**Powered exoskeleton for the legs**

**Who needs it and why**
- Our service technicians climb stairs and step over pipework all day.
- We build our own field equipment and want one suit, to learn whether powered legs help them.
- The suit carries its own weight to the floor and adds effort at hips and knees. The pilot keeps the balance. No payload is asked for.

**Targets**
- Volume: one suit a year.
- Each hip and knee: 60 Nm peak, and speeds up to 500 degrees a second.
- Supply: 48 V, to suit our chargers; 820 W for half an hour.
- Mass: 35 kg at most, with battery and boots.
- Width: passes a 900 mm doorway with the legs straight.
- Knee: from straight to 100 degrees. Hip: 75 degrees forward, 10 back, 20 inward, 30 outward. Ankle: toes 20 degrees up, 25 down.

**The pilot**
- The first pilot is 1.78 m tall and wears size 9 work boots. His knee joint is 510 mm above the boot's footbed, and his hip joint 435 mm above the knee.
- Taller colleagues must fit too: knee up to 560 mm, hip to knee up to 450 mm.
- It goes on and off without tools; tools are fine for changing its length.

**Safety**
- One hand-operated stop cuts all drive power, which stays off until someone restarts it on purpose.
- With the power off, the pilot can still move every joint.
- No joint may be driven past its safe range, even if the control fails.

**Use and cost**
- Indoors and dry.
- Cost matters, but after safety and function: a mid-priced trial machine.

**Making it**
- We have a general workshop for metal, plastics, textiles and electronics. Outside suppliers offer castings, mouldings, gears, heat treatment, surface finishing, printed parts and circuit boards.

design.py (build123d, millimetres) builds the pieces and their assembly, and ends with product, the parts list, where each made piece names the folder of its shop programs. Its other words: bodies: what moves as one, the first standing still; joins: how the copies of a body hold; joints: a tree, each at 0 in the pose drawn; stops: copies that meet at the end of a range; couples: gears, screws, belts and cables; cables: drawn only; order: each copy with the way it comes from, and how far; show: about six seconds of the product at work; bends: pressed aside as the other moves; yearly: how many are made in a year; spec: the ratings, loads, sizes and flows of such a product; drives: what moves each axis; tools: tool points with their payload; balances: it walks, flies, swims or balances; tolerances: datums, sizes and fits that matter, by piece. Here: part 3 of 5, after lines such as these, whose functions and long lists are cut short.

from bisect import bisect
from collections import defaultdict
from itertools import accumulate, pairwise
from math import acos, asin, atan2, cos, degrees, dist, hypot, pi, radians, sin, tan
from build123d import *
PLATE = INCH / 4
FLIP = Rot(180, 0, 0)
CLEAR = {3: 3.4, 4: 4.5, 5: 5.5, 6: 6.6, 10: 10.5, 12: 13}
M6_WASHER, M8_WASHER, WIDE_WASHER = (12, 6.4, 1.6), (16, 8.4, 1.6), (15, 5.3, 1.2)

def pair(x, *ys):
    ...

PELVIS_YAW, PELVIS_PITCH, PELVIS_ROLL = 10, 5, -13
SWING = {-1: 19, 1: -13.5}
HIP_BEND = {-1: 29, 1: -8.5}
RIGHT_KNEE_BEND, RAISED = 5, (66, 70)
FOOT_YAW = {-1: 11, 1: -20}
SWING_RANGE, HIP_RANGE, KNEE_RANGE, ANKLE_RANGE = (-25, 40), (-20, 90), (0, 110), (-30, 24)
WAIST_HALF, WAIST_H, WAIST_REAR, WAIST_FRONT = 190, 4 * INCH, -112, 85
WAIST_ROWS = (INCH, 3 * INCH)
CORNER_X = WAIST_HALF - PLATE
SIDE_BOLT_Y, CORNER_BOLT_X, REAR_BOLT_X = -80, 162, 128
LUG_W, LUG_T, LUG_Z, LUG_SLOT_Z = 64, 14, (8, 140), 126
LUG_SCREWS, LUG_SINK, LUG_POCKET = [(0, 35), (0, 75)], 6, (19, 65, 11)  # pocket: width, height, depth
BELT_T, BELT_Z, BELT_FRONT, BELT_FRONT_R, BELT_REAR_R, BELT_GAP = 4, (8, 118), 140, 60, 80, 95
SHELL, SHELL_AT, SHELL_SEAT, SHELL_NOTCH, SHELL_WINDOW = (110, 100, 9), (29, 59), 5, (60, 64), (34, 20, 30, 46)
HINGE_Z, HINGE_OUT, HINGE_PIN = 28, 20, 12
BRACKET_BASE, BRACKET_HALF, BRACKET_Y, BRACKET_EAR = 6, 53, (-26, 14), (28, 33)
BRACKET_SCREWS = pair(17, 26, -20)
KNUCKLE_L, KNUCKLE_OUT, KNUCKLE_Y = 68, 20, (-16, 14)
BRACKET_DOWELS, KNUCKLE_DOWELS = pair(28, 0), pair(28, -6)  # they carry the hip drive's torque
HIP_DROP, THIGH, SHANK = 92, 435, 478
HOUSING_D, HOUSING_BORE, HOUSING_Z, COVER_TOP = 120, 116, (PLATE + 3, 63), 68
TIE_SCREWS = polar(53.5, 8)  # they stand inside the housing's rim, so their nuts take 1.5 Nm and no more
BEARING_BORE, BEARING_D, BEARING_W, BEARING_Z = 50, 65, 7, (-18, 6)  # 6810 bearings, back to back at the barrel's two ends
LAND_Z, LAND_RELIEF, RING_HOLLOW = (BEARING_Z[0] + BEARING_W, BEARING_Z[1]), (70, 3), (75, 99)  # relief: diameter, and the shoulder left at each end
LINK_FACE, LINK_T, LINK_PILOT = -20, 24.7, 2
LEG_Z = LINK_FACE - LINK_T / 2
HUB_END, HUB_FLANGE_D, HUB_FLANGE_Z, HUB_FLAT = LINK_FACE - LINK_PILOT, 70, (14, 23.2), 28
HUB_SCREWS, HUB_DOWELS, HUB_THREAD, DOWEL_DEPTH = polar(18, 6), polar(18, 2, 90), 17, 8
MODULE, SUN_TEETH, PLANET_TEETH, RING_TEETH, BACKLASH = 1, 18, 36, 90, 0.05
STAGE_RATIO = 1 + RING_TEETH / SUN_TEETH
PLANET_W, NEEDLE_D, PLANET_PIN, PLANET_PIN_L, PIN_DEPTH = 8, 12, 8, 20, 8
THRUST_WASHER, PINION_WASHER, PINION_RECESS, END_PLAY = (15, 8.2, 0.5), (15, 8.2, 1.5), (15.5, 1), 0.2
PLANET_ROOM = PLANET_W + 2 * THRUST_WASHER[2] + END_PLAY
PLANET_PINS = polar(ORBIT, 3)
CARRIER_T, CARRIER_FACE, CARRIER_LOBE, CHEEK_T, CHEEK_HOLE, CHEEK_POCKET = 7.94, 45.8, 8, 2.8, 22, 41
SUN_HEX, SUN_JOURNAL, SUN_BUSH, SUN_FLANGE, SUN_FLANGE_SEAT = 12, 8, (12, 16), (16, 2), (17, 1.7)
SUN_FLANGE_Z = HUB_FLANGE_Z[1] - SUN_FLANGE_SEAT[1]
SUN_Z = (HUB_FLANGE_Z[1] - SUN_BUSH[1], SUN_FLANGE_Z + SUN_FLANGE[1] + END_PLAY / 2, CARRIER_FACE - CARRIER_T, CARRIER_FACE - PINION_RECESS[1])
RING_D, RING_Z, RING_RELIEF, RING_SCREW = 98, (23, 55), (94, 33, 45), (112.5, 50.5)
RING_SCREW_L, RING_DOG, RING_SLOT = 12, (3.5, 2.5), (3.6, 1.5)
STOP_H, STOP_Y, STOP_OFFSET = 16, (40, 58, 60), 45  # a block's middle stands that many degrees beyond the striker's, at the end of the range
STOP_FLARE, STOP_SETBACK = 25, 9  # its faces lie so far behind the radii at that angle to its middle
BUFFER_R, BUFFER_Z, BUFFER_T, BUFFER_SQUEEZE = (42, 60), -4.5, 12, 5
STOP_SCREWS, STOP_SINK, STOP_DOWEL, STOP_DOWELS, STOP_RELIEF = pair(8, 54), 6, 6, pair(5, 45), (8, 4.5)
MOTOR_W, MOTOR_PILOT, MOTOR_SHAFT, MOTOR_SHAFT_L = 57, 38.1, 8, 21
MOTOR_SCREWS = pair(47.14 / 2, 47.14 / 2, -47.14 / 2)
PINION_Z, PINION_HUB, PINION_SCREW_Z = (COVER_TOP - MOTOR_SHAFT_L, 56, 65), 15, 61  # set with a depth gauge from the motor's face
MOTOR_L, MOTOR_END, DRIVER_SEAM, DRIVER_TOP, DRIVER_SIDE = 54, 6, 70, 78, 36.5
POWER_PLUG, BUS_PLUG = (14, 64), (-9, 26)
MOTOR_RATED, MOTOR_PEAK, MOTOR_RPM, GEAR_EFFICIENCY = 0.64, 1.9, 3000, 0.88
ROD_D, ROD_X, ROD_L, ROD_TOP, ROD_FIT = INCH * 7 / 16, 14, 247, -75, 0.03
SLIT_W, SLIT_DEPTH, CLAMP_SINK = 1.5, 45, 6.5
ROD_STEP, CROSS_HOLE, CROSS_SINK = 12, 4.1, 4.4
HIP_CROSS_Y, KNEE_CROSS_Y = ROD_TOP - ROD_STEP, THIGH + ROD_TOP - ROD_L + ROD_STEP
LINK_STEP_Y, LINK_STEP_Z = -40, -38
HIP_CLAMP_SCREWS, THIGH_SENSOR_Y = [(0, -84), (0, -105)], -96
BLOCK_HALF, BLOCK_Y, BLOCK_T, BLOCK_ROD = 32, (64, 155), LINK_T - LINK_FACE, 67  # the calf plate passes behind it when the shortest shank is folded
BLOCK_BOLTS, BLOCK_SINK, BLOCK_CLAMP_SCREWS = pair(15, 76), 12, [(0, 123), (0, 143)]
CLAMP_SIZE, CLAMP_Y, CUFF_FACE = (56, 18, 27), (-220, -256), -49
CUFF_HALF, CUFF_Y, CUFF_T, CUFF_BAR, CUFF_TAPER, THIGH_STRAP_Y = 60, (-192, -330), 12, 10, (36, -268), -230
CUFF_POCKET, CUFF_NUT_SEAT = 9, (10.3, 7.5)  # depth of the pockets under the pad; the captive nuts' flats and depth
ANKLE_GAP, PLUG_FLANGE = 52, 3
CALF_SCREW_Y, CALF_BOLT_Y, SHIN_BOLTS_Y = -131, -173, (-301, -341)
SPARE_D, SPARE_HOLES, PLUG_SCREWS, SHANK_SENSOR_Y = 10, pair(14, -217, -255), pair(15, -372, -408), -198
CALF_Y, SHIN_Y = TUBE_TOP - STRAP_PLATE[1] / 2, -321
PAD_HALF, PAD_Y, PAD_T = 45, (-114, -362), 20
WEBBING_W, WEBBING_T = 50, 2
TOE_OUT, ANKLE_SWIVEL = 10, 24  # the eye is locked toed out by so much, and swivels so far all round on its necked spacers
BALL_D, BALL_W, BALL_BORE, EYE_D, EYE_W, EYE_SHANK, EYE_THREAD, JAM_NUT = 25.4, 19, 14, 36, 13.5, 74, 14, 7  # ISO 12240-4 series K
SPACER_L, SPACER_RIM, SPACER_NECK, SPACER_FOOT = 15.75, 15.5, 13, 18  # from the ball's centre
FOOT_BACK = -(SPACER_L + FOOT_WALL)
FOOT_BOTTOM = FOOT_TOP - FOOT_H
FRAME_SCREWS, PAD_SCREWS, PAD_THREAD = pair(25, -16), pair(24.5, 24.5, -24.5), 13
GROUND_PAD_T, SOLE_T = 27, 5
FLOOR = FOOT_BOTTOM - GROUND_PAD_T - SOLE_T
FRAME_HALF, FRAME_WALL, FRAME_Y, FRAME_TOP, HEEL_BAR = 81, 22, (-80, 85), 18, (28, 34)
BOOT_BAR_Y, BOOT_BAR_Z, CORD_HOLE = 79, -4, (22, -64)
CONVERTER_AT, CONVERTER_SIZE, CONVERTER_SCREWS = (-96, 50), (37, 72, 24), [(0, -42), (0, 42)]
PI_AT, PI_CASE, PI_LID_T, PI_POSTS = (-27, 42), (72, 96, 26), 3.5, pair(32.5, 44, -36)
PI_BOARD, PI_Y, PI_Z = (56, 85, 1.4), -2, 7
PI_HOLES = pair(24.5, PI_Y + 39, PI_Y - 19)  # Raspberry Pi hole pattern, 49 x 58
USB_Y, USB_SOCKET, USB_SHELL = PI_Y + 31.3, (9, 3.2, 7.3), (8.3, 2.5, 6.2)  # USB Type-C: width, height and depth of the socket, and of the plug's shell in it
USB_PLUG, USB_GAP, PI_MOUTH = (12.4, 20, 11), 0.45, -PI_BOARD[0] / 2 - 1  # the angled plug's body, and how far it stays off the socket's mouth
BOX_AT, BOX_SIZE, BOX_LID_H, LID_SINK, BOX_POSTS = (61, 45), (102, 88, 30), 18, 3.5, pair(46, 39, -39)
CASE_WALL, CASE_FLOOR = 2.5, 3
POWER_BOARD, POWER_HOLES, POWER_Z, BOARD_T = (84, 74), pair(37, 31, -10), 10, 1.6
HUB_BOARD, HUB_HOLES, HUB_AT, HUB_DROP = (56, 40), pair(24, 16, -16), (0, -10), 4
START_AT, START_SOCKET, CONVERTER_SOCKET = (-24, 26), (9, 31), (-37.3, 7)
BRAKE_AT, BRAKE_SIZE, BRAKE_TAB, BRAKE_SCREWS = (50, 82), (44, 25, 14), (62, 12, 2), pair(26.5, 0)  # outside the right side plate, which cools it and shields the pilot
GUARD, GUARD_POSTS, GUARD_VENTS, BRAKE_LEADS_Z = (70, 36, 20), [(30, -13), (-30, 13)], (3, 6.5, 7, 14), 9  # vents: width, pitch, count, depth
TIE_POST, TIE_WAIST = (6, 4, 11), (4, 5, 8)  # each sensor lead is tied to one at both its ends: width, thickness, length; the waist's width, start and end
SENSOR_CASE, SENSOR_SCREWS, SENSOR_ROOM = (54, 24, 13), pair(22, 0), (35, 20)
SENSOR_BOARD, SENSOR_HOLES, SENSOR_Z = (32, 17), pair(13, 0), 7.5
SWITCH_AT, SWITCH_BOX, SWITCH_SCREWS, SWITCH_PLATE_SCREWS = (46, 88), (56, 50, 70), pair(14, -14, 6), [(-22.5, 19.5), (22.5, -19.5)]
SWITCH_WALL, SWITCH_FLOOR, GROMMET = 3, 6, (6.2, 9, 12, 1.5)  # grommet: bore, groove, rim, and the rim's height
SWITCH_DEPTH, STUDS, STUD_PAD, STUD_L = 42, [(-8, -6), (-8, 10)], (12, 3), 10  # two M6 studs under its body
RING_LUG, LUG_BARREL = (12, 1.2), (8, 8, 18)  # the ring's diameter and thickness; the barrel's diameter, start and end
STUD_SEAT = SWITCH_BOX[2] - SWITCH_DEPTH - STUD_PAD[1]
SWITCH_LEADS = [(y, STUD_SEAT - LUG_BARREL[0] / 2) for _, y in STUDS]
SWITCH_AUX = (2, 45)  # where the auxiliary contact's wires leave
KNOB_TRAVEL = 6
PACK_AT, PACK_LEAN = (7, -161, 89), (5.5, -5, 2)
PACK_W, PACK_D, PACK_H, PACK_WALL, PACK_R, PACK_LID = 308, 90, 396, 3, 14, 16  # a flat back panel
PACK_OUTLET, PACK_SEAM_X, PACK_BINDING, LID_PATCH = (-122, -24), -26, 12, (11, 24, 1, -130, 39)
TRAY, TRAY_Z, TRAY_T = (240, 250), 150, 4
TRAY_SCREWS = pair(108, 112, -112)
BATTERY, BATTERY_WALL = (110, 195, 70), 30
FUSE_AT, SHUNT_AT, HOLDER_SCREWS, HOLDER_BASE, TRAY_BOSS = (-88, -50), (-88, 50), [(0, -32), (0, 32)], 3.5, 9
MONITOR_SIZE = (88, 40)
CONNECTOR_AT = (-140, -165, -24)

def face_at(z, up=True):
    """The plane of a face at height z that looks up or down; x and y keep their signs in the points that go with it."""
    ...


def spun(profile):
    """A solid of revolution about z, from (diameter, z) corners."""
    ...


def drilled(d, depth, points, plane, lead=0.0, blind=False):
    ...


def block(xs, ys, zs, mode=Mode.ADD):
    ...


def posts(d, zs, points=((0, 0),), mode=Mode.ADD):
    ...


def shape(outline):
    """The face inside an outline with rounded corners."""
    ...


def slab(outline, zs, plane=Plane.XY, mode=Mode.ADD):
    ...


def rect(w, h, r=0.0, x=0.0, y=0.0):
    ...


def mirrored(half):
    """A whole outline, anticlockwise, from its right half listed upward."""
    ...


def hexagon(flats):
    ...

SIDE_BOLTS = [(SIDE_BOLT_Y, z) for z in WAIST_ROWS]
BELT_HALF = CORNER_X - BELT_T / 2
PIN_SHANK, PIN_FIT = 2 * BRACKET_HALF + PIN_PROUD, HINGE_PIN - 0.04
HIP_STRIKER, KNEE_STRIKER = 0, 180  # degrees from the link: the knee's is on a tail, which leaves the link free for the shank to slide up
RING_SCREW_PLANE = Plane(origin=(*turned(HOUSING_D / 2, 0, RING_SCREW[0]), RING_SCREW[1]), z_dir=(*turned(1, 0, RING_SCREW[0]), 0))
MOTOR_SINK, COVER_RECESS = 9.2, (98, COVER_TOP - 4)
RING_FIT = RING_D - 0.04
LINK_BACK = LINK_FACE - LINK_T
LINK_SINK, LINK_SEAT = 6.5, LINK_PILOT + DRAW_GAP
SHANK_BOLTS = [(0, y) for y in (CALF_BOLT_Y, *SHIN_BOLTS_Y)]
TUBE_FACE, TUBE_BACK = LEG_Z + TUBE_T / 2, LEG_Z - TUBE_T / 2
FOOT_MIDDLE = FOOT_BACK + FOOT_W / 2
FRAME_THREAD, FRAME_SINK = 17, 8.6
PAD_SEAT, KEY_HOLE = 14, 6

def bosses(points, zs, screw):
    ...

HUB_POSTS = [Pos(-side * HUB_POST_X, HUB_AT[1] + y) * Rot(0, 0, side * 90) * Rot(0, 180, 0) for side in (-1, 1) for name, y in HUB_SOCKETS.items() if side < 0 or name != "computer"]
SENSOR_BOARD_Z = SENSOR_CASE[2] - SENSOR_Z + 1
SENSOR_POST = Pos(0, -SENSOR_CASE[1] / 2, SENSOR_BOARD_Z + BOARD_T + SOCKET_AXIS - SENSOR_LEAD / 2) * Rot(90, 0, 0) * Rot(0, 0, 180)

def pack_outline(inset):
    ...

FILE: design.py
def pack_bindings(mode=Mode.ADD):
    """The bound seams along the top and bottom of its sides."""
    inset = PACK_BINDING / 2 - 1
    for x, z in pair(PACK_W / 2 - inset, inset, PACK_H - inset):
        slab(rect(PACK_BINDING, PACK_BINDING, 4, x, z), (9, PACK_D), Plane.XZ, mode)


def make_pack_body():
    with BuildPart() as pack:
        slab(pack_outline(0), (0, PACK_D), Plane.XZ)
        fillet(pack.faces().sort_by(Axis.Y)[-1].edges(), 8)
        pack_bindings()
        slab(pack_outline(PACK_WALL + 1), (PACK_WALL, PACK_D), Plane.XZ, Mode.SUBTRACT)
        drilled(26, PACK_WALL + 1, [PACK_OUTLET], face_at(0, up=False))
        drilled(CLEAR[5], PACK_WALL, [(x, TRAY_Z + y) for x, y in TRAY_SCREWS], Plane.XZ.offset(PACK_WALL))
    return pack.part


def make_pack_lid():
    """The stiff back panel with its upright piping, bound hems and a patch; the bead round its edge is the zip."""
    back = PACK_D + PACK_LID
    with BuildPart() as lid:
        slab(pack_outline(0), (PACK_D, back), Plane.XZ)
        fillet(lid.faces().sort_by(Axis.Y)[0].edges(), 5)
        slab(pack_outline(-1.5), (PACK_D, PACK_D + 5), Plane.XZ)
        slab(rect(9, PACK_H - 12, 2, PACK_SEAM_X, PACK_H / 2), (back, back + 2.5), Plane.XZ)
        for trim in (rect(PACK_W - 2 * PACK_R, 6, 1, y=10), rect(PACK_W - 2 * PACK_R, 3, 1, y=PACK_H - 6.5), rect(*LID_PATCH)):
            slab(trim, (back, back + 1), Plane.XZ)
        slab(pack_outline(PACK_WALL + 1), (PACK_D, back - PACK_WALL), Plane.XZ, Mode.SUBTRACT)
    return lid.part


def make_pack_handle():
    """Webbing, sewn down at both ends, with a pierced rubber grip; it stands on z = 0."""
    with BuildPart() as handle:
        slab(mirrored([(0, -55, 7), (12, -67, 1), (17, -54, 20), (14, 0, 200), (17, 54, 20), (12, 67, 1), (0, 55, 7)]), (9, 15))
        with BuildSketch(Plane.XY.offset(9)) as vents:
            with GridLocations(0, 12.5, 1, 3):
                Ellipse(8.5, 3.6)
            for way in (-1, 1):
                for y in (31, 44):
                    horns = (-11, way * y), (11, way * y)
                    add(Face(Wire([Edge.make_three_point_arc(horns[0], (0, way * (y - bulge)), horns[1]) for bulge in (4, 10)])))
            with Locations(*pair(9.5, -19, 19), *pair(9, -55, 55)):
                Circle(1.7)
        extrude(vents.sketch, amount=6, mode=Mode.SUBTRACT)
        with BuildSketch(Plane.XY.offset(14)) as rings, GridLocations(0, 98, 1, 2):
            Ellipse(6.5, 4.5)
            Ellipse(5, 3.2, mode=Mode.SUBTRACT)
        extrude(rings.sketch, amount=1, mode=Mode.SUBTRACT)
        slab([(-84, 0), (-72, 0), (-64, 10), (66, 10), (102, 0), (126, 0), (126, 2), (102, 2), (66, 12), (-64, 12), (-72, 2), (-84, 2)], (-12.5, 12.5), Plane.YZ)
    return handle.part


def make_battery_monitor():
    with BuildPart() as monitor:
        slab(rect(*MONITOR_SIZE, 6), (0, 14))
        slab(rect(44, 20, 1, y=4), (13.4, 14), mode=Mode.SUBTRACT)
        posts(8, (14, 15), [(32, 9), (32, -5)])
    return monitor.part


def make_battery_tray():
    w, h, _ = BATTERY
    with BuildPart() as plate:
        slab(rect(*TRAY, 12), (0, TRAY_T))
        slab(rect(w + 7, h + 7, 4), (TRAY_T, TRAY_T + BATTERY_WALL))
        slab(rect(w + 1, h + 1, 1), (TRAY_T, TRAY_T + BATTERY_WALL), mode=Mode.SUBTRACT)
        for x, y, size in [(0, 52, (80, 66)), (0, -52, (80, 66)), (89, 50, (40, 80)), (89, -50, (40, 80))]:
            slab(rect(*size, 10, x, y), (0, TRAY_T), mode=Mode.SUBTRACT)
        block((-w / 2 - 2.5, w / 2 + 2.5), (-13, 13), (0, 2), Mode.SUBTRACT)
        for x in (-1, 1):
            block((x * w / 2, x * (w / 2 + 2.5)), (-13, 13), (0, TRAY_T + BATTERY_WALL), Mode.SUBTRACT)
        posts(13, (TRAY_T, TRAY_BOSS), TRAY_SCREWS)
        drilled(6, TRAY_BOSS, TRAY_SCREWS, face_at(TRAY_BOSS))
        bosses([(cx + x, cy + y) for cx, cy in (FUSE_AT, SHUNT_AT) for x, y in HOLDER_SCREWS], (TRAY_T, TRAY_BOSS), 2.9)
    return plate.part


def make_battery():
    with BuildPart() as battery:
        slab(rect(BATTERY[0], BATTERY[1], 6), (0, BATTERY[2]))
    return battery.part


def make_battery_strap():
    w, high = BATTERY[0], TRAY_T + BATTERY[2]
    with BuildPart() as loop:
        slab(rect(w + 4, high + 2, 2, y=high / 2 + 1), (-12.5, 12.5), Plane.XZ)
        slab(rect(w, high - 2, y=high / 2 + 1), (-12.5, 12.5), Plane.XZ, Mode.SUBTRACT)
    return loop.part


def stud_holder(bridge):
    """An insulating base with two studs and what lies between them: the main fuse, or the monitor's shunt."""
    with BuildPart() as holder:
        slab(rect(24, 74, 4), (0, HOLDER_BASE))
        slab(rect(24, 52, 2), (HOLDER_BASE, 12))
        block((-bridge[0] / 2, bridge[0] / 2), (-9, 9), (12, 12 + bridge[1]))
        posts(9, (12, 20), [(0, -17), (0, 17)])
        drilled(3.2, HOLDER_BASE, HOLDER_SCREWS, face_at(HOLDER_BASE))
    return holder.part

TRUNK, RIBBON_SECTIONS = (105, 225, 250), 30  # half width, y and top of the trunk's core, round which the straps lie


def across_strap(rows, share):
    """The plane across a strap at that share of its length, with x along its width."""
    path = Edge.make_spline([Vector(*row[:3]) for row in rows])
    here, way = path @ share, path % share
    outward = here - Vector(max(-TRUNK[0], min(TRUNK[0], here.X)), TRUNK[1], min(here.Z, TRUNK[2]))
    return Plane(origin=here, x_dir=outward.cross(way), z_dir=way)


def padded(width, thick):
    """A padded strap's section: bound at both edges, with webbing along the middle of its outer face."""
    edge, bound, web, face, low = width / 2, 0.39 * width, 0.19 * width, thick / 2, 0.38 * thick
    return mirrored([(bound, -low), (bound, -face), (edge, -face, 0.3 * thick), (edge, face, 0.3 * thick), (bound, face), (bound, low), (web, low), (web, face)])


def ribbon(rows, section, span=(0, 1), count=RIBBON_SECTIONS):
    """A strap through rows of (x, y, z, width, thickness), or what is sewn onto that span of it."""
    runs, sections = [0, *accumulate(dist(a[:3], b[:3]) for a, b in pairwise(rows))], []
    for k in range(count + 1):
        share = span[0] + (span[1] - span[0]) * k / count
        row = min(bisect(runs, share * runs[-1]), len(rows) - 1)
        f = (share * runs[-1] - runs[row - 1]) / (runs[row] - runs[row - 1])
        width, thick = (a + (b - a) * f for a, b in zip(rows[row - 1][3:], rows[row][3:]))
        sections.append(across_strap(rows, share) * shape(section(width, thick)).outer_wire())
    return Solid.make_loft(sections)


SHOULDER_STRAP = [(80, -6, 380, 34, 3), (88, 70, 388, 34, 3), (96, 148, 396, 36, 4), (106, 200, 400, 64, 18), (124, 282, 384, 68, 18), (138, 340, 340, 66, 18), (152, 368, 282, 64, 17),
                  (170, 366, 214, 56, 14), (196, 296, 140, 40, 5), (204, 150, 84, 32, 3), (188, 40, 44, 36, 3), (153, -26, 24, 50, 3)]
HARNESS_STRAP = [(58, 398, 226, 50, 6), (70, 366, 280, 56, 9), (116, 272, 340, 64, 12), (152, 186, 362, 68, 13), (164, 134, 330, 70, 13), (165, 128, 230, 60, 12), (166, 146, 128, 46, 10)]
SHOULDER_BINDING, GUSSET = (0.2, 0.56), (0.92, 0.99)  # shares of the strap's length
HARNESS_BANDS, CROSS_STRAP_AT, LADDER_AT = [(288, 312), (348, 373)], 450, 556  # distances along the strap
POUCH = (270, 140, 260, 410, 110)  # width, depth, height, y and z of its middle


def make_shoulder_strap(side):
    rows = [(side * x, *rest) for x, *rest in SHOULDER_STRAP]
    with BuildPart() as webbing:
        add(ribbon(rows, lambda width, thick: rect(width, thick, 0.42 * thick)))
        for edge in (-1, 1):
            add(ribbon(rows, lambda width, thick: rect(9, 0.6 * thick, 0.2 * thick, edge * (width / 2 - 2)), SHOULDER_BINDING, 10))
        add(ribbon(rows, lambda width, thick: rect(width + 3, thick + 3, 2), GUSSET, 3))
        block((side * 60, side * 100), (0, 3), (340, 386))
        block((side * PACK_W / 2, side * (PACK_W / 2 + 3)), (-44, -10), (PACK_R + 1, 56))
        slab(pack_outline(0), (0, PACK_D), Plane.XZ, Mode.SUBTRACT)
        pack_bindings(Mode.SUBTRACT)
    return webbing.part


def make_chest_pouch():
    w, depth, h, y, z = POUCH
    pockets = (z + 56, 86), (z - 46, 104)
    with BuildPart() as pouch:
        block((-w / 2, w / 2), (y - depth / 2, y + depth / 2), (z - h / 2, z + h / 2))
        fillet(pouch.edges(), 42)
        for middle, high in pockets:
            pocket = Solid.make_box(w - 30, 80, high, Plane(origin=(15 - w / 2, y + depth / 2 - 50, middle - high / 2)))
            add(pocket.fillet(16, pocket.edges()))
            slab(rect(w - 27, high + 3, 17.5, y=middle), (-y - depth / 2 - 10, -y - depth / 2 - 2), Plane.XZ)  # its zip
        room = Solid.make_box(w - 4, depth - 4, h - 4, Plane(origin=(2 - w / 2, y + 2 - depth / 2, z + 2 - h / 2)))
        add(room.fillet(40, room.edges()), mode=Mode.SUBTRACT)
        for middle, high in pockets:
            block((43 - w / 2, w / 2 - 43), (y, y + depth / 2 + 24), (middle - high / 2 + 8, middle + high / 2 - 8), Mode.SUBTRACT)
        block((-24, 24), (y - 1.5, y + 1.5), (z, z + h), Mode.SUBTRACT)
    return pouch.part


def harness_anchor(side):
    """On the belt's upper edge, with x outward."""
    return PELVIS * Pos(side * BELT_HALF, 42, BELT_Z[1]) * Rot(0, 0, 90 - 90 * side)


def make_harness_strap(side):
    """From the pouch over the shoulder and down the back to the belt."""
    anchor, top = PACK.inverse() * harness_anchor(side), POUCH[4] + POUCH[2] / 2
    rows = [*[(side * x, *rest) for x, *rest in HARNESS_STRAP], *[(*(anchor * Pos(0, -side * y, z)).position, 25, 3) for y, z in ((5, 30), (0, -8))]]
    length = Edge.make_spline([Vector(*row[:3]) for row in rows]).length
    slider, ladder = (across_strap(rows, run / length) for run in (CROSS_STRAP_AT, LADDER_AT))
    on_slider, on_ladder = (Plane(origin=across.origin, x_dir=across.x_dir, z_dir=across.y_dir) for across in (slider, ladder))
    with BuildPart() as webbing:
        add(ribbon(rows, padded))
        for start, end in HARNESS_BANDS:
            add(ribbon(rows, lambda width, thick: rect(0.84 * width, thick / 2 + 2, y=thick / 4 + 1), (start / length, end / length), 3))
        slab(rect(72, 17, 5), (-12, 12), slider)
        slab(mirrored([(0, -14, 30), (17, -19, 3), (17, 19, 3), (0, 14, 30)]), (2, 13), on_slider)
        for y in (-5, 5):
            slab(rect(24, 6, 1, y=y), (9, 13), on_slider, Mode.SUBTRACT)
        slab(mirrored([(6, -22, 4), (14, -12, 3), (14, 14, 3)]), (1, 11), on_ladder)
        for y in (-6, 1, 8):
            slab(rect(22, 3.5, 1, y=y), (7, 11), on_ladder, Mode.SUBTRACT)
        drilled(3, 4, [(0, -16)], on_ladder.offset(11))
        block((-POUCH[0], POUCH[0]), (POUCH[3] - POUCH[1] / 2, POUCH[3] + POUCH[1]), (0, top), Mode.SUBTRACT)
        with Locations(anchor):
            inside = -BELT_T / 2 - WEBBING_T
            block((-60, 60), (-60, 60), (-40, WEBBING_T), Mode.SUBTRACT)
            block((inside - WEBBING_T, -inside), (-14, 14), (WEBBING_T, 2 * WEBBING_T))
            block((inside - WEBBING_T, inside), (-14, 14), (-38, WEBBING_T))
    return webbing.part


def make_harness_loop():
    """A patch under the strap's end, laid over the belt's edge and sewn to its inside"""
    with BuildPart() as loop:
        block((-BELT_T / 2 - WEBBING_T, BELT_T / 2 + WEBBING_T), (-16, 16), (-14, WEBBING_T))
        block((-BELT_T / 2 - WEBBING_T, 0), (-16, 16), (-40, 0))
        block((-BELT_T / 2, BELT_T / 2), (-16, 16), (-40, 0), Mode.SUBTRACT)
    return loop.part


def make_pack_tie():
    """A webbing loop through the back lug's slot, sewn to the pack; y up, z rearward from the lug's front."""
    thick, low, high = 1.5, LUG_SLOT_Z + 4, LUG_Z[1]
    to_pack = LUG.inverse() * PACK
    with BuildPart() as loop:
        block((-12.5, 12.5), (low - thick, high + thick), (-thick, LUG_T + thick))
        block((-12.5, 12.5), (high, high + thick), (0, 70))
        block((-12.5, 12.5), (low, high), (0, LUG_T), Mode.SUBTRACT)
        with Locations(to_pack):
            block((-28, 14), (0, thick), (20, 70))
            block((-PACK_W, PACK_W), (-PACK_D, 0), (0, PACK_H), Mode.SUBTRACT)
    return loop.part


# ================================================================ Standard parts
# Plain nuts, set screws and screws in tapped metal go in with medium threadlocker; the other nuts have a nylon insert.
SOCKET_HEAD = {3: (5.5, 2.5), 4: (7, 3), 5: (8.5, 4), 6: (10, 5), 10: (16, 8)}
BUTTON_HEAD = {3: (5.7, 1.65, 2), 4: (7.6, 2.2, 2.5), 5: (9.5, 2.75, 3), 6: (10.5, 3.3, 4), 10: (17.5, 5.5, 6)}
HEX = {4: (7, 2.8, 3.2), 6: (10, 4, 5.2), 8: (13, 5.3, 6.8), 10: (16, 6.4, 8.4), 12: (18, 7.5, 10.8), 14: (21, 8.8, 12.8)}  # across flats, head, nut


def screw_shank(m, length):
    lead = min(0.12 * m, 0.6)
    return [(0, -length), (m - 2 * lead, -length), (m, lead - length), (m, 0)]


def socket_screw(m, length):
    head, key = SOCKET_HEAD[m]
    with BuildPart() as screw:
        add(spun([*screw_shank(m, length), (head, 0), (head, 0.9 * m), (0.9 * head, m), (0, m)]))
        slab(hexagon(key), (0.45 * m, m), mode=Mode.SUBTRACT)
    return screw.part


def button_screw(m, length):
    head, high, key = BUTTON_HEAD[m]
    with BuildPart() as screw:
        add(spun([*screw_shank(m, length), (head, 0), (head, 0.15 * high), (0.9 * head, 0.4 * high), (0.72 * head, 0.75 * high), (0.48 * head, high), (0, high)]))
        slab(hexagon(key), (0.4 * high, high), mode=Mode.SUBTRACT)
    return screw.part


def countersunk_screw(m, length):
    with BuildPart() as screw:
        add(spun([*screw_shank(m, length)[:3], (m, -0.62 * m), (2.24 * m, 0), (0, 0)]))
        slab(hexagon(BUTTON_HEAD[m][2]), (-0.44 * m, 0), mode=Mode.SUBTRACT)
    return screw.part


def hex_bolt(m, length):
    with BuildPart() as bolt:
        add(spun([*screw_shank(m, length), (0, 0)]))
        slab(hexagon(HEX[m][0]), (0, HEX[m][1]))
    return bolt.part


def set_screw(m, length):
    with BuildPart() as screw:
        add(spun([*screw_shank(m, length), (0, 0)]))
        slab(hexagon(m / 2), (-0.5 * m, 0), mode=Mode.SUBTRACT)
    return screw.part


def dog_screw(m, length, dog):
    with BuildPart() as screw:
        add(spun([(0, -length), (dog[0], -length), *[(max(d, dog[0]), z) for d, z in screw_shank(m, length - dog[1])], (0, 0)]))
        slab(hexagon(m / 2), (-0.5 * m, 0), mode=Mode.SUBTRACT)
    return screw.part


def tapping_screw(d, length):
    head = {2.2: (4, 1.8), 2.9: (5.5, 2.4)}[d]
    with BuildPart() as screw:
        add(spun([(0, -length), (0.2 * d, -length), (d, 0.8 * d - length), (d, 0), (head[0], 0), (head[0], 0.55 * head[1]), (0.65 * head[0], head[1]), (0, head[1])]))
    return screw.part


def nut(m, high=None, collar=0.0):
    high = high or HEX[m][2]
    with BuildPart() as part:
        slab(hexagon(HEX[m][0]), (0, high))
        if collar:
            posts(0.92 * HEX[m][0], (high, high + collar))
        posts(m, (0, high + collar), mode=Mode.SUBTRACT)
    return part.part


def dowel(d, length):
    with BuildPart() as pin:
        posts(d, (0, length))
        chamfer(pin.edges().filter_by(GeomType.CIRCLE), 0.1 * d)
    return pin.part


def insert(m, length):
    with BuildPart() as part:
        posts(m + 1, (-length, 0))
        posts(m, (-length, 0), mode=Mode.SUBTRACT)
    return part.part


def bearing_ring(outer, bore, width):
    with BuildPart() as ring:
        add(spun([(bore + 0.6, 0), (outer - 0.6, 0), (outer, 0.3), (outer, width - 0.3), (outer - 0.6, width), (bore + 0.6, width), (bore, width - 0.3), (bore, 0.3)]))
    return ring.part


# ================================================================ Stance
def outboard(side):
    """From x right, y forward, z up to a limb's own frame: z outward, y up."""
    return Plane(origin=(0, 0, 0), x_dir=(0, side, 0), z_dir=(side, 0, 0)).location


def leg_frames(pelvis, side, knee_bend):
    hinge = pelvis * Pos(side * (WAIST_HALF + HINGE_OUT), 0, HINGE_Z) * outboard(side)
    knuckle = hinge * Rot(-SWING[side], 0, 0)
    hip = knuckle * Pos(0, -HIP_DROP, KNUCKLE_OUT)
    thigh = hip * Rot(0, 0, side * HIP_BEND[side])
    knee = thigh * Pos(0, -THIGH)
    shank = knee * Rot(0, 0, -side * knee_bend)
    return hinge, knuckle, hip, thigh, knee, shank, shank * Pos(0, -SHANK, LEG_Z)


LEAN = Rot(0, 0, PELVIS_YAW) * Rot(PELVIS_PITCH, 0, 0) * Rot(0, PELVIS_ROLL, 0)
PELVIS = Pos(0, 0, -FLOOR - leg_frames(LEAN, 1, RIGHT_KNEE_BEND)[-1].position.Z) * LEAN


def bend_to_floor(side):
    """The knee angle that sets this foot on the floor."""
    straight, square, folded = (leg_frames(PELVIS, side, angle)[-1].position.Z + FLOOR for angle in (0, 90, 180))
    middle = (straight + folded) / 2
    return degrees(atan2(middle - square, middle - straight) + acos(middle / hypot(middle - straight, middle - square)))


KNEE_BEND = {-1: bend_to_floor(-1), 1: RIGHT_KNEE_BEND}
PACK = Pos(PELVIS.position) * Pos(*PACK_AT) * Rot(*PACK_LEAN)
REARWARD = Plane.XZ.location
REAR = PELVIS * Pos(0, WAIST_REAR - 2 * PLATE, 0) * REARWARD
LUG = REAR * Pos(0, 0, -PLATE - LUG_T)


# ================================================================ Assembly: each copy's place, its body, what joins it, and the order
PLACES, BODIES = defaultdict(list), defaultdict(list, waist=[])
ORDER, JOINS, JOINTS, COUPLES, STOPS, BENDS, DRIVES = [], [], [], [], [], [], []
UP, DOWN = (0, 0, 1), (0, 0, -1)
SIDES = {-1: "left", 1: "right"}


def spot(frame, point=(0, 0, 0)):
    return [round(c, 3) for c in (frame * Pos(*point)).position]


def heading(frame, way):
    return [round(c, 6) for c in (frame * Pos(*way)).position - frame.position]


def place(name, body, where):
    PLACES[name].append(where)
    BODIES[body].append(copy := f"{name}-{len(PLACES[name])}")
    return copy


def bring(steps, copies, frame, way=UP, travel=60):
    steps.append({"put": copies, "from": heading(frame, way), "travel": travel})


def fit(steps, name, body, where, way=UP, travel=60):
    """One step of the order: a copy comes to its place along a direction of its own."""
    copy = place(name, body, where)
    bring(steps, [copy], where, way, travel)
    return copy


def fit_all(steps, name, body, frame, points, z, turn=Rot(0, 0, 0), travel=60):
    """Like copies at the points of one face, in one step."""
    copies = [place(name, body, frame * Pos(x, y, z) * turn) for x, y in points]
    bring(steps, copies, frame * turn, UP, travel)
    return copies


def thread_in(steps, name, body, where, how="threaded"):
    copy = place(name, body, where)
    steps.append({"put": [copy], "in_place": how})
    return copy


def group(name, steps):
    ORDER.append({"group": name, "steps": steps})
    return ["@" + name]


def join(how, copy, *others):
    JOINS.extend([copy, other, how] for other in others)


def hinge(name, on, moves, frame, way, **more):
    JOINTS.append({"name": name, "type": "hinge", "on": on, "moves": moves, "at": spot(frame), "axis": heading(frame, way), **more})


def foot_up(side):
    """Hip and knee lift the foot off the floor before the leg swings sideways or the ankle turns."""
    return {f"{SIDES[side]} hip": RAISED[0] - HIP_BEND[side], f"{SIDES[side]} knee": round(RAISED[1] - KNEE_BEND[side], 1)}


def build_stage(steps, name, carrier, body, frame, turn, face, way):
    """Three planets on needle bearings between thrust washers, their pins and the cheek. The carrier stands at turn degrees from the ring."""
    frame, planets = frame * Rot(0, 0, turn), []
    pins = fit_all(steps, "Planet pin", body, frame, PLANET_PINS, face - PIN_DEPTH)
    fit_all(steps, "Thrust washer", body, frame, PLANET_PINS, face, travel=20)
    for k, (x, y) in enumerate(PLANET_PINS):
        own, aside = f"{name} planet {k + 1}", []
        at = frame * Pos(x, y, face + (PLANET_ROOM - PLANET_W) / 2) * Rot(0, 0, 180 / PLANET_TEETH + 120 * k - turn * RING_TEETH / PLANET_TEETH)
        planets.append((own, fit(aside, "Planet", own, at)))
        join("press", fit(aside, "Needle bearing", own, at, travel=15), planets[-1][1])
        bring(steps, group(own, aside), frame, travel=20)
        hinge(own, body, own, at * Pos(0, 0, PLANET_W / 2), way)
    fit_all(steps, "Thrust washer", body, frame, PLANET_PINS, face + PLANET_ROOM - THRUST_WASHER[2], travel=20)
    cheek = fit(steps, "Carrier cheek", body, frame * Pos(0, 0, face), travel=20)
    join("press", carrier, *pins)
    join("press", cheek, *pins)
    return planets


def build_stop(steps, name, body, frame, limit, way):
    """A stop block with its dowels and buffer, at the striker's anticlockwise (way 1) or clockwise end. Returns the buffer."""
    aside, seat = [], frame * Rot(0, 0, limit + way * STOP_OFFSET) * FLIP
    stop = fit(aside, "Stop block", body, seat)
    join("press", stop, *fit_all(aside, "Stop dowel", body, seat, STOP_DOWELS, DOWEL_DEPTH, FLIP))
    flank = seat * Rot(0, 0, way * STOP_FLARE) * Pos(0, 0, BUFFER_T / 2 - BUFFER_Z) * Rot(0, 90 + 90 * way, 0)
    buffer = fit(aside, "Stop buffer", body, flank * Pos(0, 0, -BUFFER_T / 2), (1, 0, 0))
    join("glue", stop, buffer)
    bring(steps, group(name, aside), seat)
    fit_all(steps, "Stop screw", body, seat, STOP_SCREWS, STOP_H - STOP_SINK)
    return buffer


def build_drive(name, fixed, moving, frame, sense, bend, limits, plate, link, striker, motor_turn, housing_turn):
    """A joint drive on its mount plate, with its output link. sense: 1 if bending turns the link anticlockwise about z.
    Teeth, needle bearings and thrust washers get 15 g of lithium EP grease, NLGI 1; the sealed bearings and the two spigots keep it in."""
    way, angle, steps = (0, 0, sense), sense * bend, []
    output, rotor_body, carrier_body = frame * Rot(0, 0, angle), f"{name} rotor", f"{name} carrier"
    gears, phase = frame * Rot(0, 0, housing_turn + RING_SCREW[0]), angle - housing_turn - RING_SCREW[0]
    hinge(name, fixed, moving, frame, way, range=[limits[0] - bend, limits[1] - bend])
    hinge(carrier_body, fixed, carrier_body, frame * Pos(0, 0, SUN_Z[0] + SUN_BUSH[1] / 2), way)
    hinge(rotor_body, fixed, rotor_body, frame * Pos(0, 0, COVER_TOP + MOTOR_L / 2), way)

    aside = []
    hub = fit(aside, "Output hub", moving, output)
    join("press", hub, fit(aside, "Sun bush", moving, output * Pos(0, 0, SUN_FLANGE_Z)))
    dowels = fit_all(aside, "Hub dowel", moving, output, HUB_DOWELS, HUB_END + DOWEL_DEPTH, FLIP)
    join("press", hub, *dowels)
    slow = build_stage(aside, f"{name} second stage", hub, moving, gears, phase, HUB_FLANGE_Z[1], way)
    second_stage = group(f"{name} second stage", aside)

    aside, turn = [], phase * STAGE_RATIO
    carrier = fit(aside, "Carrier", carrier_body, gears * Rot(0, 0, turn) * Pos(0, 0, CARRIER_FACE - CARRIER_T))
    sun = fit(aside, "Sun shaft", carrier_body, gears * Rot(0, 0, turn), DOWN)
    join("press", carrier, sun)
    fit(aside, "Pinion washer", carrier_body, gears * Pos(0, 0, SUN_Z[3]))
    fast = build_stage(aside, f"{name} first stage", carrier, carrier_body, gears, turn, CARRIER_FACE, way)
    first_stage = group(f"{name} first stage", aside)

    aside, shell = [], frame * Rot(0, 0, housing_turn)
    housing = fit(aside, "Gear housing", fixed, shell)
    ring = fit(aside, "Ring gear", fixed, gears)
    join("glue", housing, ring)
    fit(aside, "Ring screw", fixed, shell * RING_SCREW_PLANE.location * Pos(0, 0, (RING_FIT - HOUSING_D) / 2 - RING_SLOT[1] + RING_SCREW_L))
    housed_ring = group(f"{name} housing", aside)

    aside, cover, shaft = [], frame * Rot(0, 0, motor_turn), gears * Rot(0, 0, phase * STAGE_RATIO**2)
    motor, spindle = cover * Pos(0, 0, COVER_TOP), shaft * Pos(0, 0, COVER_TOP)
    plugs = [motor * Pos(x, DRIVER_SIDE, z) * Rot(-90, 0, 0) for x, z in (POWER_PLUG, BUS_PLUG)]
    unit = [place(piece, fixed, motor) for piece in ("Motor case", "Motor stator", "Driver case", "Driver board")]
    unit += [place("Motor bearing", fixed, motor * Pos(0, 0, z)) for z in (0, MOTOR_L - MOTOR_END)]
    unit += [place("Power plug", fixed, plugs[0]), place("Bus plug", fixed, plugs[1])]
    unit += [place("Encoder magnet", rotor_body, spindle * Pos(0, 0, MOTOR_L + 1)), place("Motor key", rotor_body, spindle), place("Motor rotor", rotor_body, spindle)]
    bring(aside, unit, motor)
    pinion = fit(aside, "Motor pinion", rotor_body, shaft, DOWN)
    join("glue", pinion, unit[-1])
    fit(aside, "Pinion screw", rotor_body, shaft * Pos(0, -MOTOR_SHAFT / 2 - 4, PINION_SCREW_Z) * Rot(90, 0, 0))
    fit(aside, "Gear cover", fixed, cover, DOWN)
    fit_all(aside, "Motor screw", fixed, cover, MOTOR_SCREWS, COVER_RECESS[1] + MOTOR_SINK / 2 - 1.12 * 4, FLIP)
    join("glue", thread_in(aside, "Motor tape", fixed, motor, "wound"), unit[0])
    covered_motor = group(f"{name} motor", aside)

    seat = fit(steps, "Bearing ring", fixed, frame)
    for z, end in zip(BEARING_Z, (DOWN, UP)):
        rings = [place("Bearing outer ring", fixed, frame * Pos(0, 0, z)), place("Bearing inner ring", moving, output * Pos(0, 0, z))]
        bring(steps, rings, frame, end)
        join("press", seat, rings[0])
        join("press", hub, rings[1])
        if end == DOWN:
            fit(steps, "Inner spacer", moving, output * Pos(0, 0, LAND_Z[0]))
    bring(steps, second_stage, frame)
    fit(steps, plate[0], fixed, frame * (Pos(0, 0, PLATE) * Rot(0, 180, 0) if plate[1] < 0 else Pos()), (0, 0, -plate[1]))
    fit_all(steps, "Gearbox screw", fixed, frame, TIE_SCREWS, 0, FLIP, 90)  # housing and cover slide down them, and so are clocked
    bring(steps, housed_ring, frame, travel=80)
    bring(steps, first_stage, frame)
    bring(steps, covered_motor, frame)
    fit_all(steps, "Gearbox nut", fixed, frame, TIE_SCREWS, COVER_TOP, travel=90)
    buffers = [build_stop(steps, f"{name} stop {k + 1}", fixed, frame, striker + sense * limit, sense * end) for k, (limit, end) in enumerate(zip(limits, (-1, 1)))]
    fit(steps, "Hub collar", moving, output, DOWN)
    arm = fit(steps, link, moving, output, DOWN)
    fit_all(steps, "Hub screw", moving, output, HUB_SCREWS, LINK_STEP_Z + LINK_SINK, FLIP)

    for stage, follows, wheel, driver in ((slow, carrier_body, sun, name), (fast, rotor_body, pinion, carrier_body)):
        COUPLES.extend({"follows": own, "drive": driver, "ratio": -RING_TEETH / PLANET_TEETH, "between": [copy, ring], "planet": True} for own, copy in stage)
        COUPLES.append({"follows": follows, "drive": driver, "ratio": STAGE_RATIO, "between": [wheel, stage[0][1]], "planet": True})
    STOPS.extend({"joint": name, "at": limit - bend, "between": [arm, buffer]} for limit, buffer in zip(limits, buffers))
    BENDS.extend([buffer, arm] for buffer in buffers)
    gain = STAGE_RATIO**2 * GEAR_EFFICIENCY
    DRIVES.append({"joint": name, "by": [unit[0], unit[-1]], "rated": round(MOTOR_RATED * gain), "peak": round(MOTOR_PEAK * gain), "speed": MOTOR_RPM * 6 / STAGE_RATIO**2, "brake": False})
    return group(f"{name} drive", steps), arm, motor


def tie_lead(steps, body, holder, root):
    """A small cable tie, drawn tight round a sensor's lead and the waist of its post, takes every pull off the plug."""
    join("tie", thread_in(steps, "Lead tie", body, root * Pos(0, 0, sum(TIE_WAIST[1:]) / 2), "tied"), holder)


def build_sensor(steps, name, body, face, screw):
    aside, cap = [], face * Pos(0, 0, SENSOR_CASE[2]) * Rot(0, 180, 0)
    case = fit(aside, "Sensor case", body, cap)
    fit(aside, "Sensor board", body, cap * Pos(0, 0, SENSOR_BOARD_Z))
    fit_all(aside, "Small board screw", body, cap, SENSOR_HOLES, SENSOR_BOARD_Z + BOARD_T)
    tie_lead(aside, body, case, cap * SENSOR_POST)
    bring(steps, group(name, aside), face)
    fit_all(steps, screw, body, face, SENSOR_SCREWS, 7)
    return cap * Pos(0, 0, SENSOR_BOARD_Z + BOARD_T)


def build_foot(steps, side, body, ankle):
    foot = Pos(ankle.position) * Rot(0, 0, FOOT_YAW[side])
    aside, post = [], foot * outboard(side)
    fit(aside, "Foot block", body, post)
    under = foot * Pos(side * FOOT_MIDDLE, 0, FOOT_BOTTOM - GROUND_PAD_T)
    pad = fit(aside, "Ground pad", body, under, DOWN)
    fit_all(aside, "Pad screw", body, under, PAD_SCREWS, GROUND_PAD_T - PAD_SEAT, FLIP)
    join("glue", pad, fit(aside, "Pad sole", body, under * Pos(0, 0, -SOLE_T), DOWN))
    for turn in (Pos(), FLIP):
        fit(steps, "Ankle spacer", body, post * turn)
    bring(steps, group(body, aside), foot, DOWN, 90)
    fit(steps, "Ankle bolt", body, post * Pos(0, 0, SPACER_L))
    back = post * Pos(0, 0, FOOT_BACK) * FLIP
    fit(steps, "M10 washer", body, back)
    fit(steps, "Lock nut", body, back * Pos(0, 0, 2))
    middle = foot * Pos(side * (FOOT_BACK - FRAME_HALF), 0, 0)
    frame = fit(steps, "Boot frame", body, middle, (-side, 0, 0), 30)
    seat = FOOT_BACK - FRAME_WALL + FRAME_SINK
    fit_all(steps, "M6 washer", body, post, FRAME_SCREWS, seat, FLIP, 40)
    fit_all(steps, "Frame screw", body, post, FRAME_SCREWS, seat - M6_WASHER[2], FLIP, 40)
    boot = [place(piece, body, middle * Pos(0, 0, FLOOR)) for piece in ("Boot sole", "Boot upper")]
    steps.append({"put": boot, "path": [heading(foot, (0, 0, 13)), heading(foot, (0, 200, 0))]})
    join("rests", boot[0], frame)
    join("tie", thread_in(steps, "Boot strap", body, middle * Pos(0, BOOT_BAR_Y, BOOT_BAR_Z) * Rot(0, 0, 180)), frame)
    return post, middle


def swivel_range(along, across):
    """How far the ball's axis swings each way in one plane, from the parts of the eye's axis along and across it."""
    middle, reach = degrees(atan2(across, along)), degrees(acos(cos(radians(ANKLE_SWIVEL)) / hypot(along, across)))
    return [int(middle - reach), int(middle + reach)]


def build_leg(side):
    """Returns the leg as a group, and the frames that its cables run through."""
    word, steps = SIDES[side], []
    hip_body, thigh_body, shank_body, foot_body = (f"{word} {link}" for link in ("hip mount", "thigh", "shank", "foot"))
    hip, thigh, knee, shank, ankle = leg_frames(PELVIS, side, KNEE_BEND[side])[2:]
    hip_drive, hip_link, hip_motor = build_drive(f"{word} hip", hip_body, thigh_body, hip, side, HIP_BEND[side], HIP_RANGE, ("Hip plate", side), "Hip link", HIP_STRIKER, side * 45, 135)
    knee_drive, _, knee_motor = build_drive(f"{word} knee", thigh_body, shank_body, knee, -side, KNEE_BEND[side], KNEE_RANGE, ("Knee plate", side), "Knee link", KNEE_STRIKER, 0, -45)
    along, inward = Rot(-90, 0, 0), Rot(90, 0, 0)

    bring(steps, hip_drive, hip)
    rods = [fit(steps, "Thigh rod", thigh_body, thigh * Pos(x, ROD_TOP - ROD_L, LEG_Z) * along, DOWN) for x in (-ROD_X, ROD_X)]
    fit_all(steps, "Cross screw", thigh_body, thigh, pair(ROD_X, HIP_CROSS_Y), LINK_BACK + CROSS_SINK, FLIP)
    fit_all(steps, "Hip clamp screw", thigh_body, thigh, HIP_CLAMP_SCREWS, LINK_BACK + CLAMP_SINK, FLIP)
    for y, toward in zip(CLAMP_Y, (-side, side)):
        aside, clamp = [], thigh * Pos(0, y) * Rot(0, 0, 90 - 90 * toward)
        sideways = clamp * Pos(0, 0, LEG_Z) * Rot(0, 90, 0)
        join("press", fit(aside, "Thigh clamp", thigh_body, clamp), fit(aside, "Insert", thigh_body, sideways * Pos(0, 0, CLAMP_SIZE[0] / 2)))  # melted in with a hot tip
        bring(steps, group(f"{word} clamp {CLAMP_Y.index(y) + 1}", aside), thigh, (0, -1, 0), 130)
        fit(steps, "Side screw", thigh_body, sideways * Pos(0, 0, ROD_X + ROD_D / 2 + 25))
    knee_block = fit(steps, "Knee block", thigh_body, knee, (0, -1, 0))
    join("clamp", hip_link, *rods)
    join("clamp", knee_block, *rods)
    fit_all(steps, "Cross screw", thigh_body, knee, pair(ROD_X, KNEE_CROSS_Y), LINK_BACK + CROSS_SINK, FLIP)
    fit_all(steps, "Knee clamp screw", thigh_body, knee, BLOCK_CLAMP_SCREWS, LINK_BACK + CLAMP_SINK, FLIP)
    bring(steps, knee_drive, knee, travel=80)
    fit_all(steps, "Knee bolt", thigh_body, knee, BLOCK_BOLTS, BLOCK_SINK - BLOCK_T, FLIP)
    fit_all(steps, "M10 nut", thigh_body, knee, BLOCK_BOLTS, PLATE)
    cuff = fit(steps, "Thigh cuff", thigh_body, thigh * Pos(0, 0, CUFF_FACE - CUFF_T), DOWN)
    centres, clamp_face = [(0, y) for y in CLAMP_Y], CUFF_FACE + CLAMP_SIZE[2]
    fit_all(steps, "M6 washer", thigh_body, thigh, centres, clamp_face)
    fit_all(steps, "M6 nut", thigh_body, thigh, centres, CUFF_FACE - CUFF_T + CUFF_NUT_SEAT[1], FLIP)
    fit_all(steps, "Cuff screw", thigh_body, thigh, centres, clamp_face + M6_WASHER[2])
    join("glue", cuff, fit(steps, "Thigh pad", thigh_body, thigh * Pos(0, 0, CUFF_FACE - CUFF_T - PAD_T), DOWN))
    thigh_sensor = build_sensor(steps, f"{word} thigh sensor", thigh_body, thigh * Pos(0, THIGH_SENSOR_Y, LINK_FACE), "Sensor screw")

    tube = fit(steps, "Shank tube", shank_body, shank, (0, -1, 0), 90)
    fit(steps, "Ankle plug", shank_body, shank, (0, -1, 0), 150)
    fit_all(steps, "Plug screw", shank_body, shank, PLUG_SCREWS, TUBE_FACE)
    plates = [fit(steps, piece, shank_body, shank * Pos(0, 0, TUBE_BACK - PLATE), DOWN) for piece in ("Calf plate", "Shin plate")]
    fit(steps, "Calf screw", shank_body, shank * Pos(0, CALF_SCREW_Y, TUBE_FACE))
    fit_all(steps, "Shank bolt", shank_body, shank, SHANK_BOLTS, TUBE_FACE)
    join("glue", fit(steps, "Shank pad", shank_body, shank * Pos(0, 0, TUBE_BACK - PLATE - PAD_T), DOWN), *plates)
    shank_sensor = build_sensor(steps, f"{word} shank sensor", shank_body, shank * Pos(0, SHANK_SENSOR_Y, TUBE_FACE), "Tube screw")  # they end in the wall, clear of the tongue
    join("tie", thread_in(steps, "Sensor band", shank_body, shank * Pos(0, SHANK_SENSOR_Y), "wound"), tube)

    aside, eye = [], ankle * Rot(0, -side * TOE_OUT, 0)
    bring(aside, [place("Rod end", shank_body, eye), place("Rod end ball", foot_body, Pos(ankle.position) * Rot(0, 0, FOOT_YAW[side]) * outboard(side))], eye)
    fit(aside, "Jam nut", shank_body, ankle * Pos(0, ANKLE_GAP - JAM_NUT) * along)
    bring(steps, group(f"{word} rod end", aside), ankle, (0, -1, 0))
    post, boot_frame = build_foot(steps, side, foot_body, ankle)
    forward, upward, _ = heading(post.inverse() * shank, (0, 1, 0))
    toe_up = degrees(atan2(side * forward, upward))
    ahead, up, out = heading(post.inverse() * eye, UP)
    # Nothing holds the ankle: the load that moves it is the pilot's foot
    JOINTS.append({"name": f"{word} ankle", "type": "ball", "on": shank_body, "moves": foot_body, "at": spot(ankle), "axis": heading(post, (0, 0, side)), "holds_by": "load", "after": foot_up(side),
                   "range": {"turn": [round(limit - toe_up, 1) for limit in ANKLE_RANGE], "tilt": swivel_range(out, side * up), "lean": swivel_range(out, -ahead)}})

    # The straps' folded ends close with hook and loop
    join("tie", thread_in(steps, "Thigh strap", thigh_body, thigh * Pos(0, THIGH_STRAP_Y, CUFF_FACE - CUFF_T / 2) * inward), cuff)
    for piece, y, plate in zip(("Calf strap", "Shin strap"), (CALF_Y, SHIN_Y), plates):
        join("tie", thread_in(steps, piece, shank_body, shank * Pos(0, y, TUBE_BACK - PLATE / 2) * inward), plate)
    frames = {"hip": (hip_body, hip), "hip motor": (hip_body, hip_motor), "thigh": (thigh_body, thigh), "knee": (thigh_body, knee), "knee motor": (thigh_body, knee_motor),
              "shank": (shank_body, shank), "thigh sensor": (thigh_body, thigh_sensor), "shank sensor": (shank_body, shank_sensor), "boot frame": (foot_body, boot_frame)}
    return group(f"{word} leg", steps), frames


def waist_bolts(steps, frame, points):
    """Heads inside, under the belt; washers and nuts outside."""
    fit_all(steps, "Waist bolt", "waist", frame, points, 0, FLIP, 35)
    fit_all(steps, "M12 washer", "waist", frame, points, 2 * PLATE)
    fit_all(steps, "Waist nut", "waist", frame, points, 2 * PLATE + 2.5)

def build_side(side):
    """A side plate with the hinge on which its leg swings out and in. Like the ankle, it is free, and follows the pilot's leg."""
    word, steps, aside = SIDES[side], [], []
    body, (pivot, knuckle, *_) = f"{word} hip mount", leg_frames(PELVIS, side, 0)
    plate = fit(steps, "Side plate", "waist", PELVIS * Pos(CORNER_X if side > 0 else -WAIST_HALF, 0, 0) * outboard(1))
    seat = pivot * Pos(0, 0, -HINGE_OUT)
    bracket = fit(aside, "Hinge bracket", "waist", seat)
    join("press", bracket, *fit_all(aside, "Bracket dowel", "waist", seat, BRACKET_DOWELS, BRACKET_BASE - 0.2, FLIP))
    bring(steps, group(f"{word} bracket", aside), seat)
    fit_all(steps, "Bracket screw", "waist", seat, BRACKET_SCREWS, BRACKET_BASE)
    aside = []
    swivel = fit(aside, "Hinge knuckle", body, knuckle)
    join("press", swivel, *fit_all(aside, "Knuckle dowel", body, knuckle, KNUCKLE_DOWELS, KNUCKLE_OUT - DOWEL_DEPTH))
    for end in (-1, 1):
        join("press", swivel, fit(aside, "Hinge bush", body, knuckle * Pos(end * KNUCKLE_L / 2, 0) * Rot(0, end * 90, 0)))
    bring(steps, group(f"{word} knuckle", aside), pivot)
    fit(steps, "Hinge pin", "waist", pivot * Pos(-side * BRACKET_HALF, 0) * Rot(0, -side * 90, 0), travel=125)
    front = pivot * Pos(side * (PIN_SHANK - BRACKET_HALF), 0) * Rot(0, side * 90, 0)
    fit(steps, "M8 washer", "waist", front)
    fit(steps, "Hinge nut", "waist", front * Pos(0, 0, M8_WASHER[2]))
    travel = [limit - SWING[side] for limit in SWING_RANGE]
    # Nothing holds the swing: the load that moves it is the pilot's leg
    hinge(f"{word} swing", "waist", body, pivot, (-1, 0, 0), range=travel, holds_by="load", after=foot_up(side))
    STOPS.extend({"joint": f"{word} swing", "at": limit, "between": [swivel, bracket]} for limit in travel)
    return group(f"{word} side", steps), plate


def build_waist(steps):
    fit(steps, "Rear plate", "waist", REAR * Pos(0, 0, -PLATE))
    plates = []
    for side in SIDES:
        behind = PELVIS * Pos(0, WAIST_REAR, 0) * REARWARD
        fit(steps, "Link plate", "waist", behind if side > 0 else behind * Pos(0, 0, PLATE) * Rot(0, 180, 0), (0, 0, -side))
        waist_bolts(steps, behind, [(side * REAR_BOLT_X, z) for z in WAIST_ROWS])
        fit(steps, "Corner angle", "waist", PELVIS * Pos(side * CORNER_X, WAIST_REAR, WAIST_H * (side > 0)) * Rot(0, 90 + 90 * side, 0), (0, 1, 0))
        waist_bolts(steps, behind * Pos(0, 0, -PLATE), [(side * CORNER_BOLT_X, z) for z in WAIST_ROWS])
        hinged_side, plate = build_side(side)
        plates.append(plate)
        bring(steps, hinged_side, PELVIS, (side, 0, 0))
        waist_bolts(steps, PELVIS * Pos(side * (CORNER_X - PLATE), 0, 0) * outboard(side), [(side * y, z) for y, z in SIDE_BOLTS])
    lug = fit(steps, "Back lug", "waist", LUG, DOWN)
    fit_all(steps, "Lug screw", "waist", LUG, LUG_SCREWS, LUG_SINK, FLIP)
    return plates, lug


CONVERTER, COMPUTER, POWER_BOX = (REAR * Pos(*at) for at in (CONVERTER_AT, PI_AT, BOX_AT))
HUB_LID = POWER_BOX * Pos(0, 0, BOX_SIZE[2] + BOX_LID_H) * Rot(0, 180, 0)
USB = COMPUTER * Pos(PI_MOUTH, USB_Y, PI_Z + PI_BOARD[2] + USB_SOCKET[1] / 2)
BRAKE = PELVIS * Pos(WAIST_HALF, *BRAKE_AT) * outboard(1)
HUB = HUB_LID * Pos(*HUB_AT, CASE_WALL + HUB_DROP)
SWITCH = PELVIS * Pos(-WAIST_HALF, *SWITCH_AT) * outboard(-1)
TRAY_FRAME = PACK * Pos(0, -PACK_WALL, TRAY_Z) * REARWARD
MONITOR = PACK * Pos(-122, -PACK_D - PACK_LID, 368) * REARWARD
CONNECTOR = PELVIS * Pos(*CONNECTOR_AT)
ADAPTER = PELVIS * Pos(-146, -146, -88) * Rot(0, 0, -35) * Rot(0, -80, 0)


def build_switch(steps):
    switch_box = fit(steps, "Switch box", "waist", SWITCH)
    fit_all(steps, "Switch box screw", "waist", SWITCH, SWITCH_SCREWS, SWITCH_FLOOR, travel=80)
    aside = []
    fit(aside, "Gland panel", "waist", SWITCH)
    fit_all(aside, "Grommet", "waist", SWITCH * Plane.YZ.location, [*SWITCH_LEADS, SWITCH_AUX], SWITCH_BOX[0] / 2, travel=12)
    glands, aside, face = group("gland panel", aside), [], SWITCH * Pos(0, 0, SWITCH_BOX[2])
    switch = [place("Stop switch", "waist", face), place("Stop knob", "stop knob", face)]
    bring(aside, switch, face)
    bring(aside, [place("Ring lug", "waist", SWITCH * Pos(x, y, STUD_SEAT)) for x, y in STUDS], SWITCH, DOWN, 20)
    fit_all(aside, "M6 washer", "waist", SWITCH, STUDS, STUD_SEAT - RING_LUG[1], FLIP, 20)
    fit_all(aside, "Terminal nut", "waist", SWITCH, STUDS, STUD_SEAT - RING_LUG[1] - M6_WASHER[2], FLIP, 20)
    bring(steps, glands, SWITCH, travel=70)
    bring(steps, group("wired switch", aside), face, travel=70)
    fit_all(steps, "Holder screw", "waist", face, SWITCH_PLATE_SCREWS, 2, travel=12)
    join("tie", thread_in(steps, "Switch box tie", "waist", face * Pos(0, 0, -6), "tied"), switch_box)
    JOINTS.append({"name": "emergency stop", "type": "slide", "on": "waist", "moves": "stop knob", "at": spot(face), "axis": heading(face, DOWN), "range": [0, KNOB_TRAVEL], "holds_by": switch})
    STOPS.append({"joint": "emergency stop", "at": KNOB_TRAVEL, "between": switch})


def build_electronics(steps):
    fit(steps, "Brake resistor", "waist", BRAKE)
    fit_all(steps, "Converter screw", "waist", BRAKE, BRAKE_SCREWS, BRAKE_TAB[2])
    fit(steps, "Brake guard", "waist", BRAKE * Pos(0, 0, GUARD[2]) * Rot(0, 180, 0), DOWN)
    fit_all(steps, "Guard screw", "waist", BRAKE, GUARD_POSTS, GUARD[2])
    fit(steps, "Converter", "waist", CONVERTER)
    fit_all(steps, "Converter screw", "waist", CONVERTER, CONVERTER_SCREWS, 2)
    fit(steps, "Computer case", "waist", COMPUTER)
    computer = [place("Computer board", "waist", COMPUTER * Pos(0, 0, PI_Z)), place("Computer ports", "waist", COMPUTER * Pos(0, 0, PI_Z + PI_BOARD[2]))]
    bring(steps, computer, COMPUTER)
    join("solder", *computer)
    fit_all(steps, "Small board screw", "waist", COMPUTER, PI_HOLES, PI_Z + PI_BOARD[2])
    fit(steps, "Computer lid", "waist", COMPUTER * Pos(0, 0, PI_CASE[2]))
    fit_all(steps, "Computer screw", "waist", COMPUTER, PI_POSTS, PI_CASE[2] + PI_LID_T)
    plug = place("USB plug", "waist", USB)
    steps.append({"put": [plug], "path": [heading(USB, (-8, 0, 0)), heading(USB, (0, 0, 40))]})
    join("press", plug, computer[0])
    fit(steps, "Power case", "waist", POWER_BOX)
    fit(steps, "Power board", "waist", POWER_BOX * Pos(0, 0, POWER_Z))
    fit_all(steps, "Board screw", "waist", POWER_BOX, POWER_HOLES, POWER_Z + BOARD_T)
    aside = []
    lid = fit(aside, "Hub lid", "waist", HUB_LID)
    fit(aside, "Start button", "waist", HUB_LID * Pos(*START_AT) * FLIP, DOWN)
    fit(aside, "Button nut", "waist", HUB_LID * Pos(*START_AT) * FLIP)
    fit(aside, "Hub board", "waist", HUB)
    fit_all(aside, "Small board screw", "waist", HUB, HUB_HOLES, BOARD_T)
    for root in HUB_POSTS:
        tie_lead(aside, "waist", lid, HUB_LID * root)
    bring(steps, group("hub lid", aside), POWER_BOX)
    fit_all(steps, "Power case screw", "waist", POWER_BOX, BOX_POSTS, BOX_SIZE[2] + BOX_LID_H - LID_SINK)


def build_pack():
    steps, aside = [], []
    tray_copy = fit(aside, "Battery tray", "waist", TRAY_FRAME)
    join("press", tray_copy, *fit_all(aside, "Insert", "waist", TRAY_FRAME, TRAY_SCREWS, TRAY_BOSS))  # melted in with a hot tip
    battery = fit(aside, "Battery", "waist", TRAY_FRAME * Pos(0, 0, TRAY_T))
    join("tie", thread_in(aside, "Battery strap", "waist", TRAY_FRAME), battery, tray_copy)
    for piece, at in (("Main fuse", FUSE_AT), ("Shunt", SHUNT_AT)):
        fit(aside, piece, "waist", TRAY_FRAME * Pos(*at, TRAY_BOSS))
        fit_all(aside, "Holder screw", "waist", TRAY_FRAME * Pos(*at), HOLDER_SCREWS, TRAY_BOSS + HOLDER_BASE)
    bag = place("Pack body", "waist", PACK)
    bring(steps, [bag, *[place(f"{word.title()} shoulder strap", "waist", PACK) for word in SIDES.values()]], PACK)
    bring(steps, group("battery tray", aside), TRAY_FRAME, travel=100)
    fit_all(steps, "M5 washer", "waist", TRAY_FRAME, TRAY_SCREWS, -PACK_WALL, FLIP)
    fit_all(steps, "Bracket screw", "waist", TRAY_FRAME, TRAY_SCREWS, -PACK_WALL - 1, FLIP)
    lid = fit(steps, "Pack lid", "waist", PACK, (0, -1, 0))
    join("sew", bag, lid)  # sewn along one side and zipped round the other three, so the battery comes out
    join("sew", bag, fit(steps, "Pack handle", "waist", PACK * Pos(-PACK_W / 2, -50, 178) * outboard(-1)))
    join("glue", lid, fit(steps, "Battery monitor", "waist", MONITOR))  # with foam tape
    return group("pack", steps), bag


def clamp_belt(steps, frame, spacer, screw, points, behind):
    """behind: from the belt's inner face to the plate that the sleeves stand on."""
    shell = fit(steps, "Belt shell", "waist", frame)
    fit_all(steps, spacer, "waist", frame, points, -behind)
    fit_all(steps, "Belt washer", "waist", frame, points, SHELL_SEAT)
    fit_all(steps, screw, "waist", frame, points, SHELL_SEAT + WIDE_WASHER[2])
    return frame, shell
